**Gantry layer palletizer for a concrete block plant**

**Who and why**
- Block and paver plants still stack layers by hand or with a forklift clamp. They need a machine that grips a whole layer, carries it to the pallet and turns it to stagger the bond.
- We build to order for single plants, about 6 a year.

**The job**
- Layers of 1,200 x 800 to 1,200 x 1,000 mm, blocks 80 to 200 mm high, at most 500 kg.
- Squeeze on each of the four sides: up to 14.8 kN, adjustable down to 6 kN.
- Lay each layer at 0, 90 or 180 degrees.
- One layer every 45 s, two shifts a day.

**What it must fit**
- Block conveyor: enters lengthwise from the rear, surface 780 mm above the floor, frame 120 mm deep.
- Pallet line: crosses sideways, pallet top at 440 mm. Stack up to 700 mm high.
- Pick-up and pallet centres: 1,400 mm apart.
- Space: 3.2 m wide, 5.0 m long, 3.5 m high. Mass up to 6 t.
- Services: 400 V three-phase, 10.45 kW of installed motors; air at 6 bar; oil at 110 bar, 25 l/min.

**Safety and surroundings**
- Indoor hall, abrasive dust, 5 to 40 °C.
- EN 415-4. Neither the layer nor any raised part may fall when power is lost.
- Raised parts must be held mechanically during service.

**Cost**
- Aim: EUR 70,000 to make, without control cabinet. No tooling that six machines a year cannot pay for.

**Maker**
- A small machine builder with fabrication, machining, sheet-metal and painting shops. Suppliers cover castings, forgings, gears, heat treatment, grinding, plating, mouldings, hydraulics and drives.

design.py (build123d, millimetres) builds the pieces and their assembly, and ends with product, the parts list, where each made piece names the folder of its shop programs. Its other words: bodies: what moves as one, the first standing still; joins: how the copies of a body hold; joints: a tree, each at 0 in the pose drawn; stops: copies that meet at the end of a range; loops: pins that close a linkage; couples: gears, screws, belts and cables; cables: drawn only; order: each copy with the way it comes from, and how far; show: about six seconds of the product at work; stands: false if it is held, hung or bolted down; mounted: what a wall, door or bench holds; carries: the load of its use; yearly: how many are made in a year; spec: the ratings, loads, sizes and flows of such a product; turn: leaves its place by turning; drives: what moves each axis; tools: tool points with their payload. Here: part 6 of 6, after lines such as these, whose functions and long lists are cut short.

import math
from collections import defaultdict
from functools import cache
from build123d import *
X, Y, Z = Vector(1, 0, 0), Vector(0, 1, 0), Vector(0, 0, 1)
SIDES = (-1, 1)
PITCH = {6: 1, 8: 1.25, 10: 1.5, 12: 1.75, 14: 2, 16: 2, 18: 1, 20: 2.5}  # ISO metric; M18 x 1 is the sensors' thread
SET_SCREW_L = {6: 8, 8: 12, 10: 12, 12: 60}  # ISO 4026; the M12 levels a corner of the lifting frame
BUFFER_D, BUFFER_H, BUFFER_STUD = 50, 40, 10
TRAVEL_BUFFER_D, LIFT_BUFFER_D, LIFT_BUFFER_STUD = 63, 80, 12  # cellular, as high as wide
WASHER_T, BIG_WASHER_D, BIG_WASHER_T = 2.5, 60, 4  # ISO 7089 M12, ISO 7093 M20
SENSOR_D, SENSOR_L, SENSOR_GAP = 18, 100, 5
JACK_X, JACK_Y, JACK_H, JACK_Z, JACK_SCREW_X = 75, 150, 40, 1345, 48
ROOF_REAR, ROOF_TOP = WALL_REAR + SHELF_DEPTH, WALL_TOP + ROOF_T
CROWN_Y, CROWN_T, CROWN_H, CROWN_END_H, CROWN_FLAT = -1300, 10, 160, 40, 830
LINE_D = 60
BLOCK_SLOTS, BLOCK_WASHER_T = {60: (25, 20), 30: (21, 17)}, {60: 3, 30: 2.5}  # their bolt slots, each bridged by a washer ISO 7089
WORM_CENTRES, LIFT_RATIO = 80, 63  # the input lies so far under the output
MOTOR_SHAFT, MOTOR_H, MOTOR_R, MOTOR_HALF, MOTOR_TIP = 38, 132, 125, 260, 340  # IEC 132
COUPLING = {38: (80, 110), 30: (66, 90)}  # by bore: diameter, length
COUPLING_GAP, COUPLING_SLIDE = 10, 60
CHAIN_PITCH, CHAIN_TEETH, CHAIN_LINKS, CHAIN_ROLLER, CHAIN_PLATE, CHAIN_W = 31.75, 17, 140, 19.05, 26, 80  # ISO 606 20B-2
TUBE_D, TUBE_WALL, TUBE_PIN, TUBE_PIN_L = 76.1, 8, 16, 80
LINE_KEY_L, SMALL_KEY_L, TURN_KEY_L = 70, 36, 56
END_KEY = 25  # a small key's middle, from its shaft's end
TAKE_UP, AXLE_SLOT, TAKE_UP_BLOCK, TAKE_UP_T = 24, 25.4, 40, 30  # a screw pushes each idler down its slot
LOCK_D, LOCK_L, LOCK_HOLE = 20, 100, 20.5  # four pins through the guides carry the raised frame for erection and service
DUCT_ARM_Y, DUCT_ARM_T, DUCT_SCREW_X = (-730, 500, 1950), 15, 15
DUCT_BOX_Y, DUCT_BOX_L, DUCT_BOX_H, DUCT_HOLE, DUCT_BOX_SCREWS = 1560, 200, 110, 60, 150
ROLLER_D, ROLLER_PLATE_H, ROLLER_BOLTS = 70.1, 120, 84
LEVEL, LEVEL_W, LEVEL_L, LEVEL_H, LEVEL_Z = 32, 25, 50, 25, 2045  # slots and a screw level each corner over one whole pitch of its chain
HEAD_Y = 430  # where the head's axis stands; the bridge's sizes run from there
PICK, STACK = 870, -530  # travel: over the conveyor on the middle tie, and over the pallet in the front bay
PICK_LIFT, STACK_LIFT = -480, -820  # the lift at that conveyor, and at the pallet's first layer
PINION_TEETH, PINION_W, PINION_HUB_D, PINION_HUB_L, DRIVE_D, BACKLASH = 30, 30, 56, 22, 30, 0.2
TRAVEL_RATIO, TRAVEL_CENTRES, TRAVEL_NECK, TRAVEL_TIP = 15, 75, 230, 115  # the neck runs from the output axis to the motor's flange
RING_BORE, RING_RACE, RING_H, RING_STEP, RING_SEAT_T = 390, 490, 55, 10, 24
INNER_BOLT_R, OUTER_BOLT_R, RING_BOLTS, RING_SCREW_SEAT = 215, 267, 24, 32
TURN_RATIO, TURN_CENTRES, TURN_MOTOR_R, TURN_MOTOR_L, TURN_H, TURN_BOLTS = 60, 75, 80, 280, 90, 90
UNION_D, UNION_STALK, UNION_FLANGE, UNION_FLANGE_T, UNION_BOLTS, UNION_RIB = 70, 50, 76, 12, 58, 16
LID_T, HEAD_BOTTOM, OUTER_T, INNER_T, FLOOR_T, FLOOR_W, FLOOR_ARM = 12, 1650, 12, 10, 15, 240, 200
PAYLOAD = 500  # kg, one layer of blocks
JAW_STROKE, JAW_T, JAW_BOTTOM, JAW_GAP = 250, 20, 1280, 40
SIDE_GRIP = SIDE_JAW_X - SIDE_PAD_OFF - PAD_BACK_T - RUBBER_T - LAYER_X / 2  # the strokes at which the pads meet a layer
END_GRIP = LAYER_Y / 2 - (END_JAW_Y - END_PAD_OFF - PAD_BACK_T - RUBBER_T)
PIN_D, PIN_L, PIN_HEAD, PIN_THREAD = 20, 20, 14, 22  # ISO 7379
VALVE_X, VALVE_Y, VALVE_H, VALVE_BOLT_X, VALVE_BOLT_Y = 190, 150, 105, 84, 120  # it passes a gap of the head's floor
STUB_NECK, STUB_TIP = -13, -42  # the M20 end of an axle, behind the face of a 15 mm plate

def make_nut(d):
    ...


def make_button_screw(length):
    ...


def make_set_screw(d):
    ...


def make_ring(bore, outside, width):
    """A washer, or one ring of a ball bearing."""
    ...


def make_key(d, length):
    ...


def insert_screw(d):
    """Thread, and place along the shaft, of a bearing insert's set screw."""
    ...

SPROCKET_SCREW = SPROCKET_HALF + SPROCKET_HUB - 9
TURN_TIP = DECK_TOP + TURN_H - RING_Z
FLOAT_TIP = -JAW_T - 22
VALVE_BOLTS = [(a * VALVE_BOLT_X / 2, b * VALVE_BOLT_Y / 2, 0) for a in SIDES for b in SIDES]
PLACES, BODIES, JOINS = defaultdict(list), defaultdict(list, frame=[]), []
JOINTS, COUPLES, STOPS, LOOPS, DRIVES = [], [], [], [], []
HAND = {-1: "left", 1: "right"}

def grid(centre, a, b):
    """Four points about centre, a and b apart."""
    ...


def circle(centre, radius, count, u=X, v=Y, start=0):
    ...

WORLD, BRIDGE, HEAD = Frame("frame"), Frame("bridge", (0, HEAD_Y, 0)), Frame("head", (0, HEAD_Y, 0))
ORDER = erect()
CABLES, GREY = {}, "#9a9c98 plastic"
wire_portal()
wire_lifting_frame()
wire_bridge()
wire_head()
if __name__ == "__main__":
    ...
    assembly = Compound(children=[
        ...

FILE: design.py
        *[at * make_key(MOTOR_SHAFT, SMALL_KEY_L) for at in PLACES["Key 10x8x36"]],  # Key 10x8x36
        *[at * make_key(LINE_D, LINE_KEY_L) for at in PLACES["Key 18x11x70"]],  # Key 18x11x70
        *[at * make_key(DRIVE_D, SMALL_KEY_L) for at in PLACES["Key 8x7x36"]],  # Key 8x7x36
        *[at * make_nut(10) for at in PLACES["Nut M10"]],  # Nut M10
        *[at * make_nut(12) for at in PLACES["Nut M12"]],  # Nut M12
        *[at * make_nut(16) for at in PLACES["Nut M16"]],  # Nut M16
        *[at * make_nut(20) for at in PLACES["Nut M20"]],  # Nut M20
        *[at * make_button_screw(12) for at in PLACES["Screw M6x12"]],  # Screw M6x12
        *[at * make_button_screw(30) for at in PLACES["Screw M6x30"]],  # Screw M6x30
        *[at * make_set_screw(10) for at in PLACES["Set screw M10"]],  # Set screw M10
        *[at * make_set_screw(12) for at in PLACES["Set screw M12"]],  # Set screw M12
        *[at * make_set_screw(6) for at in PLACES["Set screw M6"]],  # Set screw M6
        *[at * make_set_screw(8) for at in PLACES["Set screw M8"]],  # Set screw M8
        *[at * make_ring(13, 24, WASHER_T) for at in PLACES["Washer M12"]],  # Washer M12
        *[at * make_ring(15, 28, BLOCK_WASHER_T[DRIVE_D]) for at in PLACES["Washer M14"]],  # Washer M14
        *[at * make_ring(17, 30, BLOCK_WASHER_T[LINE_D]) for at in PLACES["Washer M16"]],  # Washer M16
    ])

GREEN, YELLOW, BLUE, DARK = "#6c9878 paint", "#f0be14 paint", "#1e54a6 paint", "#3a3d42 paint"


def made(material, finish, *names, **more):
    return {name: {"folder": name.lower().replace(" ", "_"), "material": material, "finish": finish, **more} for name in names}


def bought(what, finish, grams, material="steel C45", **more):
    return {"bought": what, "finish": finish, "material": material, "grams": grams, **more}


def thread(d, start, way, length, male=False):
    return {"male": male, "d": d, "pitch": PITCH[d], "from": Vector(start), "to": Vector(start) + way * length}


def tapped_in(d, points, way, length):
    return [thread(d, p, way, length) for p in points]


def lift_gearbox(hand):
    return f"helical-worm gearbox size 125, reinforced, ratio {LIFT_RATIO}, 1800 N m, {hand}-hand, hollow output 60" + (", with multi-turn absolute encoder 24 V" if hand == "left" else "")


LIFT_MOTOR = "brake motor IEC 132 B3, 400 V 7.5 kW 1455 rpm, two shaft ends, spring brake 100 N m 24 V"
TRAVEL_UNIT = f"worm gearbox size 75, ratio {TRAVEL_RATIO}, 200 N m, with adapter, brake motor IEC 100 400 V 2.2 kW and multi-turn absolute encoder"
TURN_UNIT = f"worm gearbox size 75, ratio {TURN_RATIO}, 200 N m, with brake motor 400 V 0.75 kW and multi-turn absolute encoder"
RING = "four-point slewing ring 610 x 390 x 55, sealed, 120 outer teeth of module 5"
CYLINDER = "hydraulic cylinder 50/28 x 250, 160 bar, front flange, ports G1/4"
UNION = "rotary union, two passages G3/8, 250 bar, with slip ring of 18 ways, 24 V 5 A"
IDLER = "idler sprocket 20B-2, 17 teeth, with sealed ball bearings"
FLOATING = "floating joint M16 for cylinders, 25 kN, 1.5 mm and 2 degrees of float, with flange"
ROLLER, FOLLOWER = "combined roller bearing 70 mm on flange plate", "cam follower KR 32, stud M12 x 1.5"
STANDARDS = {"Bolt": "ISO4017", "Cap screw": "ISO4762", "Screw": "ISO7380", "Nut": "ISO4032", "Washer": "ISO7089"}

PIECES = {
    **made("mild steel S235", GREEN, "Post web", "Outer flange", "Slotted flange", "Box flange", "Inner flange", "Switch flange", "Foot", "Cap", "Batten", "Idler batten", "Buffer seat", "Tie web", "Tie flange", "Tie end"),
    **made("mild steel S235", GREEN, "Beam web", "Bottom flange", "Top flange", "Gearbox wall", "Shelf", "Stiffener", "Pedestal", "Guard stay", "Duct arm", "Roof", "Crown", "Ridge", "Ridge cap", "Motor plate", "Rear beam", "Rear foot", "Lifting lug"),
    **made("mild steel S235", GREEN, "Upper rail", "Rack bar", "Lower rail", "Stile", "Stile rib", "Track stop", "Switch plate", "Front upright", "Rear upright", "Shoe", "Back tie", "Back end", "Chain packer"),
    **made("mild steel S235", GREEN, "Deck", "Upper seat", "Front girder", "Rear girder", "Deck rib", "Drive pad", "Cheek", "Follower ear", "Ledge"),
    **made("mild steel S235", GREEN, "Head lid", "Lower seat", "Home flag", "Long web", "Short web", "Side wall", "End wall", "Jaw rib", "Jaw box", "Side pad back", "End pad back"),
    **made("structural steel S355", GREEN, "Head floor", "Pivot post", "Side jaw", "End jaw", "Rod socket", "Jaw lug", "Lever", "Side link", "End link", "Rod housing"),
    **made("mild steel S235", GREEN, "Jack block", threads=[thread(20, (0, JACK_SCREW_X - JACK_X / 2, JACK_H / 2), -Z, JACK_H)]),
    **made("mild steel S235", GREEN, "Tension block", threads=[thread(12, Z * TAKE_UP_T / 2, -Z, TAKE_UP_T)]),
    **made("structural steel S355", "steel", "Guide", "Track"),
    **made("structural steel S355", "#8c3038 paint", "Torque tube", "Tube sleeve"),
    **made("steel DC01", YELLOW, "End guard", "Side guard", "Lower guard A", "Lower guard B", "Front guard A", "Front guard B", "Rear guard A", "Rear guard B", "Duct end"),
    **made("galvanised steel DX51D", "zinc steel", "Duct", "Rear duct", "Large shim", "Small shim", "Roller shim", "Gearbox shim"),
    **made("steel DC01", DARK, "Tray"),
    **made("mild steel S235", "zinc steel", "Duct coupler"),
    **made("steel C45", "steel", "Front journal", "Middle journal", "Rear journal", "Cross shaft", "Travel shaft"),
    **made("steel C45", "blackened steel", "Chain clamp", "Wheel spacer"),
    **made("alloy steel 42CrMo4", "steel", "Wheel", "Travel pinion", "Turn pinion"),
    **made("alloy steel 42CrMo4", "steel", "Wheel axle", "Idler axle", threads=[thread(20, Z * STUB_TIP, Z, STUB_NECK - 6 - STUB_TIP, True)]),
    **made("hardened shaft steel", "chrome", "Guide rod"),
    **made("phosphor bronze", "bronze", "Rod bush", "Pivot bush", "Eye bush", "Lever spacer"),
    **made("rubber NR", "black rubber", "Side pad", "End pad"),
    **made("mild steel S235", GREEN, "Plain batten", "Tension arm", "Carrier plate", "Beam end", "Lug gusset", "Sole", "Switch tab", "Lift cam", "Trough arm", "Switch cam", "Tow post", "Tow plate", "Side pad beam", "End pad beam"),
    **made("mild steel S235", GREEN, "Level block", threads=[thread(12, Z * LEVEL_H / 2, -Z, LEVEL_H)]),
    **made("structural steel S355", GREEN, "Jaw bar", "Jaw arm"),
    **made("galvanised steel DX51D", "zinc steel", "Trough"),
    **made("mild steel S235", GREEN, "Jaw tube", "Rail end", "Stile ledge", "Long stay", "Short stay", "Stop fin", "Stop block", "Barrier angle", "Home tab"),
    **made("structural steel S355", GREEN, "Arm cap"),
    **made("mild steel S235", GREEN, "Guard arm"),
    "Lift motor": bought(LIFT_MOTOR, DARK, 58000, "cast iron"),
    "Lift rotor": bought(LIFT_MOTOR, "steel", 24000),
    **{f"{hand.title()} gearbox": bought(lift_gearbox(hand), BLUE, 54500, "cast iron") for hand in HAND.values()},
    **{f"{hand.title()} worm wheel": bought(lift_gearbox(hand), "bronze", 7500, "phosphor bronze") for hand in HAND.values()},
    **{f"{hand.title()} worm": bought(lift_gearbox(hand), "steel", 4500, "case-hardening steel 16MnCr5") for hand in HAND.values()},
    "Lift encoder": bought(lift_gearbox("left"), "#8a8a84 paint", 900, "aluminium A380"),
    "Travel gearbox": bought(TRAVEL_UNIT, BLUE, 13000, "cast iron"),
    "Travel motor": bought(TRAVEL_UNIT, DARK, 22000, "aluminium A380"),
    "Travel rotor": bought(TRAVEL_UNIT, "steel", 9000),
    "Travel output": bought(TRAVEL_UNIT, "steel", 4000),
    "Turn gearbox": bought(TURN_UNIT, BLUE, 9500, "cast iron", threads=tapped_in(10, grid(-Z * TURN_H, X * TURN_BOLTS, Y * TURN_BOLTS), Z, 22)),
    "Turn motor": bought(TURN_UNIT, DARK, 9500, "aluminium A380"),
    "Turn rotor": bought(TURN_UNIT, "steel", 4500),
    "Turn output": bought(TURN_UNIT, "steel", 4000, threads=[thread(10, -Z * TURN_TIP, Z, 24)]),
    "Outer race": bought(RING, "blackened steel", 27000, "alloy steel 42CrMo4"),
    "Inner race": bought(RING, "blackened steel", 24000, "alloy steel 42CrMo4", threads=tapped_in(12, circle(Z * RING_H, INNER_BOLT_R, RING_BOLTS), -Z, 26)),
    "Rack": bought("rack module 3, 30 x 30 x 2000, induction hardened, with counterbored cross holes", "blackened steel", 12200),
    "Cylinder": bought(CYLINDER, DARK, 5200),
    "Piston": bought(CYLINDER, "chrome", 2000, threads=[thread(16, (0, 0, 0), -Z, 26)]),
    "Floating joint": bought(FLOATING, GREEN, 550),
    "Floating stud": bought(FLOATING, "steel", 230, threads=[thread(16, Z * FLOAT_TIP, Z, -JAW_T - FLOAT_TIP, True)]),
    "Valve block": bought("valve block with two size 6 solenoid valves 24 V 30 W, pilot check valves, two accumulators and two pressure sensors", "blackened steel", 22000, threads=tapped_in(8, grid(Z * VALVE_H, X * UNION_BOLTS, Y * UNION_BOLTS), -Z, 16) + tapped_in(10, VALVE_BOLTS, Z, 20)),
    "Squeeze valves": bought("manifold G3/8 with a size 6 proportional pressure reducing valve and a size 6 proportional throttle, 24 V 20 W each", "zinc steel", 6000),
    "Shut-off valves": bought("manifold G3/8 with two size 6 solenoid shut-off valves in series, 24 V 30 W each", "zinc steel", 6000),
    "Test coupling": bought("hydraulic test coupling M16 x 2 with cap, 400 bar", "chrome", 80, threads=[thread(16, (0, 0, 0), -Z, OUTER_T + 10, True)]),
    "Oil bulkhead": bought("hydraulic bulkhead block with two couplings G3/8, 250 bar", "zinc steel", 1500),
    "Union rotor": bought(UNION, "steel", 5000),
    "Union housing": bought(UNION, "aluminium", 1800, "aluminium 6061-T6"),
    "Chain": bought(f"roller chain ISO 606 20B-2, pitch {CHAIN_PITCH} mm, {CHAIN_LINKS * CHAIN_PITCH:.0f} mm long, breaking load 170 kN", "blackened steel", 32000),
    "Sprocket": bought("sprocket 20B-2, 17 teeth, hardened, bore 60 with keyway", "steel", 7500, threads=[thread(10, (-50, 0, SPROCKET_SCREW), X, 20)]),
    "Idler": bought(IDLER, "steel", 7500),
    "Idler hub": bought(IDLER, "steel", 500),
    "Guide roller": bought(ROLLER, "steel", 1450, threads=tapped_in(12, [X * s * ROLLER_BOLTS / 2 for s in SIDES], Z, 15)),
    "Roller ring": bought(ROLLER, "steel", 450),
    "Cam follower": bought(FOLLOWER, "steel", 45, threads=[thread(12, -Z * 25, Z, 13, True) | {"pitch": 1.5}]),
    "Follower ring": bought(FOLLOWER, "steel", 55),
    **{f"Pillow block {d}": bought(f"pillow block bearing {name}", GREEN, grams, "cast iron") for d, name, grams in ((LINE_D, "UCP212", 3400), (DRIVE_D, "UCP206", 950))},
    **{f"Bearing insert {d}": bought(f"pillow block bearing {name}", "steel", grams, threads=[thread(insert_screw(d)[0], (0.75 * d, 0, insert_screw(d)[1]), -X, d / 4)]) for d, name, grams in ((LINE_D, "UCP212", 1500), (DRIVE_D, "UCP206", 320))},
    **{f"Coupling {d}": bought(f"jaw coupling {outside} mm, bores {d} with keyways", "steel", grams, threads=tapped_in(8, [(4 - outside / 2, 0, s * (COUPLING_GAP / 2 + END_KEY)) for s in SIDES], X, (outside - d) / 2 - 4)) for (d, (outside, _)), grams in zip(COUPLING.items(), (2600, 1400))},
    "Bearing inner ring": {"bought": "BEARING 6205"},
    "Bearing outer ring": {"bought": "BEARING 6205"},
    "Buffer": bought("rubber buffer 50 x 40, 90 J, 13 kN, stud M10", "black rubber", 140, "rubber NR", threads=[thread(BUFFER_STUD, (0, 0, 0), -Z, BUFFER_STUD, True)]),
    "Travel buffer": bought("cellular buffer 63 x 63, 300 J, stud M10", "black rubber", 200, "rubber NR", threads=[thread(BUFFER_STUD, (0, 0, 0), -Z, BUFFER_STUD, True)]),
    "Lift buffer": bought("cellular buffer 80 x 80, 700 J, stud M12", "black rubber", 400, "rubber NR", threads=[thread(LIFT_BUFFER_STUD, (0, 0, 0), -Z, LIFT_BUFFER_STUD, True)]),
    "Locking pin": bought(f"ball lock pin {LOCK_D} x {LOCK_L}, with lanyard", "steel", 420),
    "Proximity switch": bought("inductive proximity switch M18 x 1, range 8 mm, 24 V, PNP", "chrome", 90, "brass C360", threads=[thread(SENSOR_D, (0, 0, 0), Z, SENSOR_L, True)]),
    "Photocell": bought("diffuse photocell M18 x 1, 24 V, PNP", "chrome", 80, "brass C360", threads=[thread(SENSOR_D, (0, 0, 0), Z, SENSOR_L, True)]),
    "Range sensor": bought("ultrasonic distance sensor M18 x 1, 30 to 300 mm, 24 V, 4 to 20 mA", "chrome", 80, "brass C360", threads=[thread(SENSOR_D, (0, 0, 0), Z, SENSOR_L, True)]),
    **{f"Barrier {half}": bought(f"through-beam light barrier M18 x 1, 24 V, PNP: {half}", "chrome", 80, "brass C360", threads=[thread(SENSOR_D, (0, 0, 0), Z, SENSOR_L, True)]) for half in ("sender", "receiver")},
    "Distributor": bought("passive sensor distributor IP67, 24 V, six sockets M12", "black plastic", 150, "PA6"),
    "Energy chain end": bought("energy chain 125 x 25 inside, R 125, with dividers: one end bracket and half of the links", "black plastic", 950, "PA6"),
    "Sensor nut": bought("lock nut M18 x 1", "chrome", 8, "brass C360", threads=[thread(SENSOR_D, (0, 0, 0), Z, 4)]),
    "Connector box": bought("connector box IP65 with cable entry frames, two heavy-duty sockets 400 V 35 A and earth stud", "light grey paint", 5500, "steel DC01"),
    "Stop button": bought("emergency stop button in its box, two channels, 24 V", "#c0281e plastic", 200, "PC"),
    "Duct box": bought("cable entry box 200 x 110 x 110", "#8d979c plastic", 600, "PC", threads=tapped_in(6, [(-DUCT_SCREW_X, s * DUCT_BOX_SCREWS / 2, 0) for s in SIDES], -Z, 14)),
    "Link screw": bought(f"shoulder screw ISO 7379 {PIN_D} x {PIN_L}, M16", "blackened steel", 150, threads=[thread(16, (0, 0, 0), -Z, PIN_THREAD, True)]),
    "Gearbox bolt": bought("hexagon bolt DIN 931 M12 x 230, 8.8", "zinc steel", 220, threads=[thread(12, -Z * 230, Z, 49, True)]),
    "Thin nut": {"bought": "ISO4035 M12x1.5"},
    "Large washer": bought("large washer ISO 7093 22 x 60 x 4", "zinc steel", 77),
    "Circlip": bought("circlip DIN 472 52 x 2", "blackened steel", 9, "spring steel", flexible=True),
    "Grease nipple": bought("grease nipple DIN 71412 A M6", "zinc steel", 3, threads=[thread(6, (0, 0, 0), -Z, 6, True)]),
    **{name: bought(f"parallel key DIN 6885 A {name[4:]}", "steel", grams) for name, grams in (("Key 18x11x70", 103), ("Key 10x8x36", 21), ("Key 8x7x36", 15))},
    "Spring pin": bought(f"coiled spring pin ISO 8748 {TUBE_PIN} x {TUBE_PIN_L}", "blackened steel", 85, "spring steel"),
    "Cable saddle": bought("twin cable saddle for 12 and 8 mm", "black plastic", 15, "PA6"),
    "Earth stud": bought("earth stud M8 for welding, with nut and toothed washer", "steel", 20, "mild steel S235"),
    "Cable clip": bought("cable clamp DIN 3015 for 6 mm, on a weld plate", DARK, 40, "mild steel S235"),
    "Cable clamp": bought("twin cable clamp DIN 3015 for 16 and 8 mm, on a weld plate", DARK, 120, "mild steel S235"),
    "End washer": bought("shaft end washer 10.5 x 36 x 3", "zinc steel", 22),
    **{f"Set screw M{d}": {"bought": f"ISO4026 M{d}x{length}"} for d, length in SET_SCREW_L.items()},
    **{name: {"bought": f"{STANDARDS[kind]} {size}"} for name in PLACES for kind, _, size in [name.rpartition(" ")] if kind in STANDARDS},
}

product = {
    "name": "Gantry layer palletizer",
    "yearly": 6,
    "stands": False,
    "mounted": [f"Foot-{k + 1}" for k in range(len(PLACES["Foot"]))],  # four M20 anchors each, which belong to the floor
    "pieces": PIECES,
    "bodies": dict(BODIES),
    "joins": JOINS,  # welds are MAG fillets; every screw on a moving body, and every set screw, is set with thread locker
    "joints": sorted(JOINTS, key=lambda j: ["frame", "lift frame", "bridge", "head", "side lever", "end lever"].index(j["on"])),
    "stops": STOPS,
    "loops": LOOPS,
    "couples": COUPLES,
    "drives": DRIVES,
    "tools": [{"on": "Head floor-1", "at": [0, HEAD_Y, JAW_BOTTOM], "payload_kg": PAYLOAD}],
    "carries": [{"on": ["Side pad-1", "Side pad-2", "End pad-1", "End pad-2"], "newtons": round(9.81 * PAYLOAD)}],
    # The cabinet stands apart, with the isolator, a 32 A fuse, a breaker for each inverter and 24 V circuit, and the lift's braking resistor.
    # Its cables end at the connector box, whose stud earths the frame; the hydraulic pack's hoses end at the oil bulkhead. "earth strap",
    # 10 mm2, earths the lifting frame, and the earth cores of its two motors the bridge; the head carries only 24 V.
    # Rails: 400 V three-phase from three inverters in the cabinet, 21 A in all, 30 A peak; 24 V 16 A from the cabinet for brakes,
    # valves and sensors; oil at 40 to 110 bar and 25 l/min from the pack, for one pair of jaws at a time.
    # Oil: pressure hose, squeeze valves, shut-off valves, rotary union, valve block, cylinder hoses, and back by the union's second passage,
    # both manifolds and the return hose.
    # Lift motor 14.5 A, 22 A peak: inverter 1, 7.5 kW; its brake 2.5 A: brake relay 1; both on "lift power", 4 x 4 + 2 x 1 mm2.
    # Travel motor 4.7 A, limited to 5.1 A: inverter 2, 2.2 kW; its brake 1.3 A: brake relay 2; both on "travel power", 4 x 1.5 + 2 x 0.75 mm2.
    # Turn motor 1.9 A, limited to 2.1 A: inverter 3, 0.75 kW; its brake 0.8 A: brake relay 3; both on "turn power", 4 x 1.5 + 2 x 0.75 mm2.
    # The three absolute encoders, 0.1 A each: the feedback input of their inverter, on "lift encoder", "travel encoder" and "turn encoder".
    # Four solenoids, 1.25 A each and two at a time: outputs 1 to 4; two pressure sensors: analogue inputs 1 and 2; all on "valves", 25 x 0.5 mm2,
    # which feeds the squeeze valves (0.8 A each, amplifiers 1 and 2: the recipe's force and speed) and the shut-off valves (1.25 A each, one on
    # each channel of the safety relay), ends at the union's slip ring and goes on as "slip ring". By way of the valve block: "side range" and "end range", analogue
    # inputs 3 and 4, inputs 1 and 2. A pair has gripped when its pressure stands and its jaws are off their stop.
    # "home switch": input 3. "lower limit", "upper limit", "front limit" and "rear limit" each break their inverter's enable for that way.
    # With "tie switch" on and "zone switch" off, relays likewise bar lowering and travel, so the jaws stay above the low ties.
    # Inverter 3 is enabled only with "jaw switch" on, "tie switch" off and the end jaws drawn in, as "end range" tells.
    # The travel's three switches share "travel switches" with the light barrier ("barrier sender"; "barrier receiver", input 4).
    # Inverter 1 stops lowering when the load leaves it: the head has landed.
    # Stop button: both channels of the safety relay, on "stop button". The relay takes the torque off all three inverters, stops the pack and
    # drops the brake relays; the valves fall to their middle, where the check valves keep the layer gripped. The fans sit on the motors' shafts.
    # The portal is anchored through its feet and runs inside the line's fence, whose gates are on the same relay.
    # Before anyone works under the head or on the lift's drive, the raised frame is set down on its four locking pins.
    "cables": list(CABLES.values()),
    "order": ORDER,
    "show": [
        {"move": {"travel": PICK, "end clamp": JAW_STROKE}, "seconds": 0.8},
        {"move": {"lift": PICK_LIFT}, "seconds": 0.6},
        {"move": {"end clamp": END_GRIP}, "seconds": 0.4},
        {"move": {"side clamp": SIDE_GRIP}, "seconds": 0.4},
        {"move": {"lift": 0}, "seconds": 0.6},
        {"move": {"travel": STACK, "turn": 90}, "seconds": 1.0},
        {"move": {"lift": STACK_LIFT}, "seconds": 0.7},
        {"move": {"side clamp": SIDE_GRIP - 20, "end clamp": END_GRIP + 50}, "seconds": 0.3},
        {"move": {"lift": 0}, "seconds": 0.7},
        {"move": {"travel": 0, "turn": 0}, "seconds": 0.6},
    ],
    "spec": {
        "grams": 4600000,
        "size": [None, None, ROOF_TOP + CROWN_H],
        "loads": [{"joint": drive["joint"], "newtons": drive["rated"]} for drive in DRIVES if "clamp" in drive["joint"]],
        "volts": 400,
        "watts": 10450,
    },
}
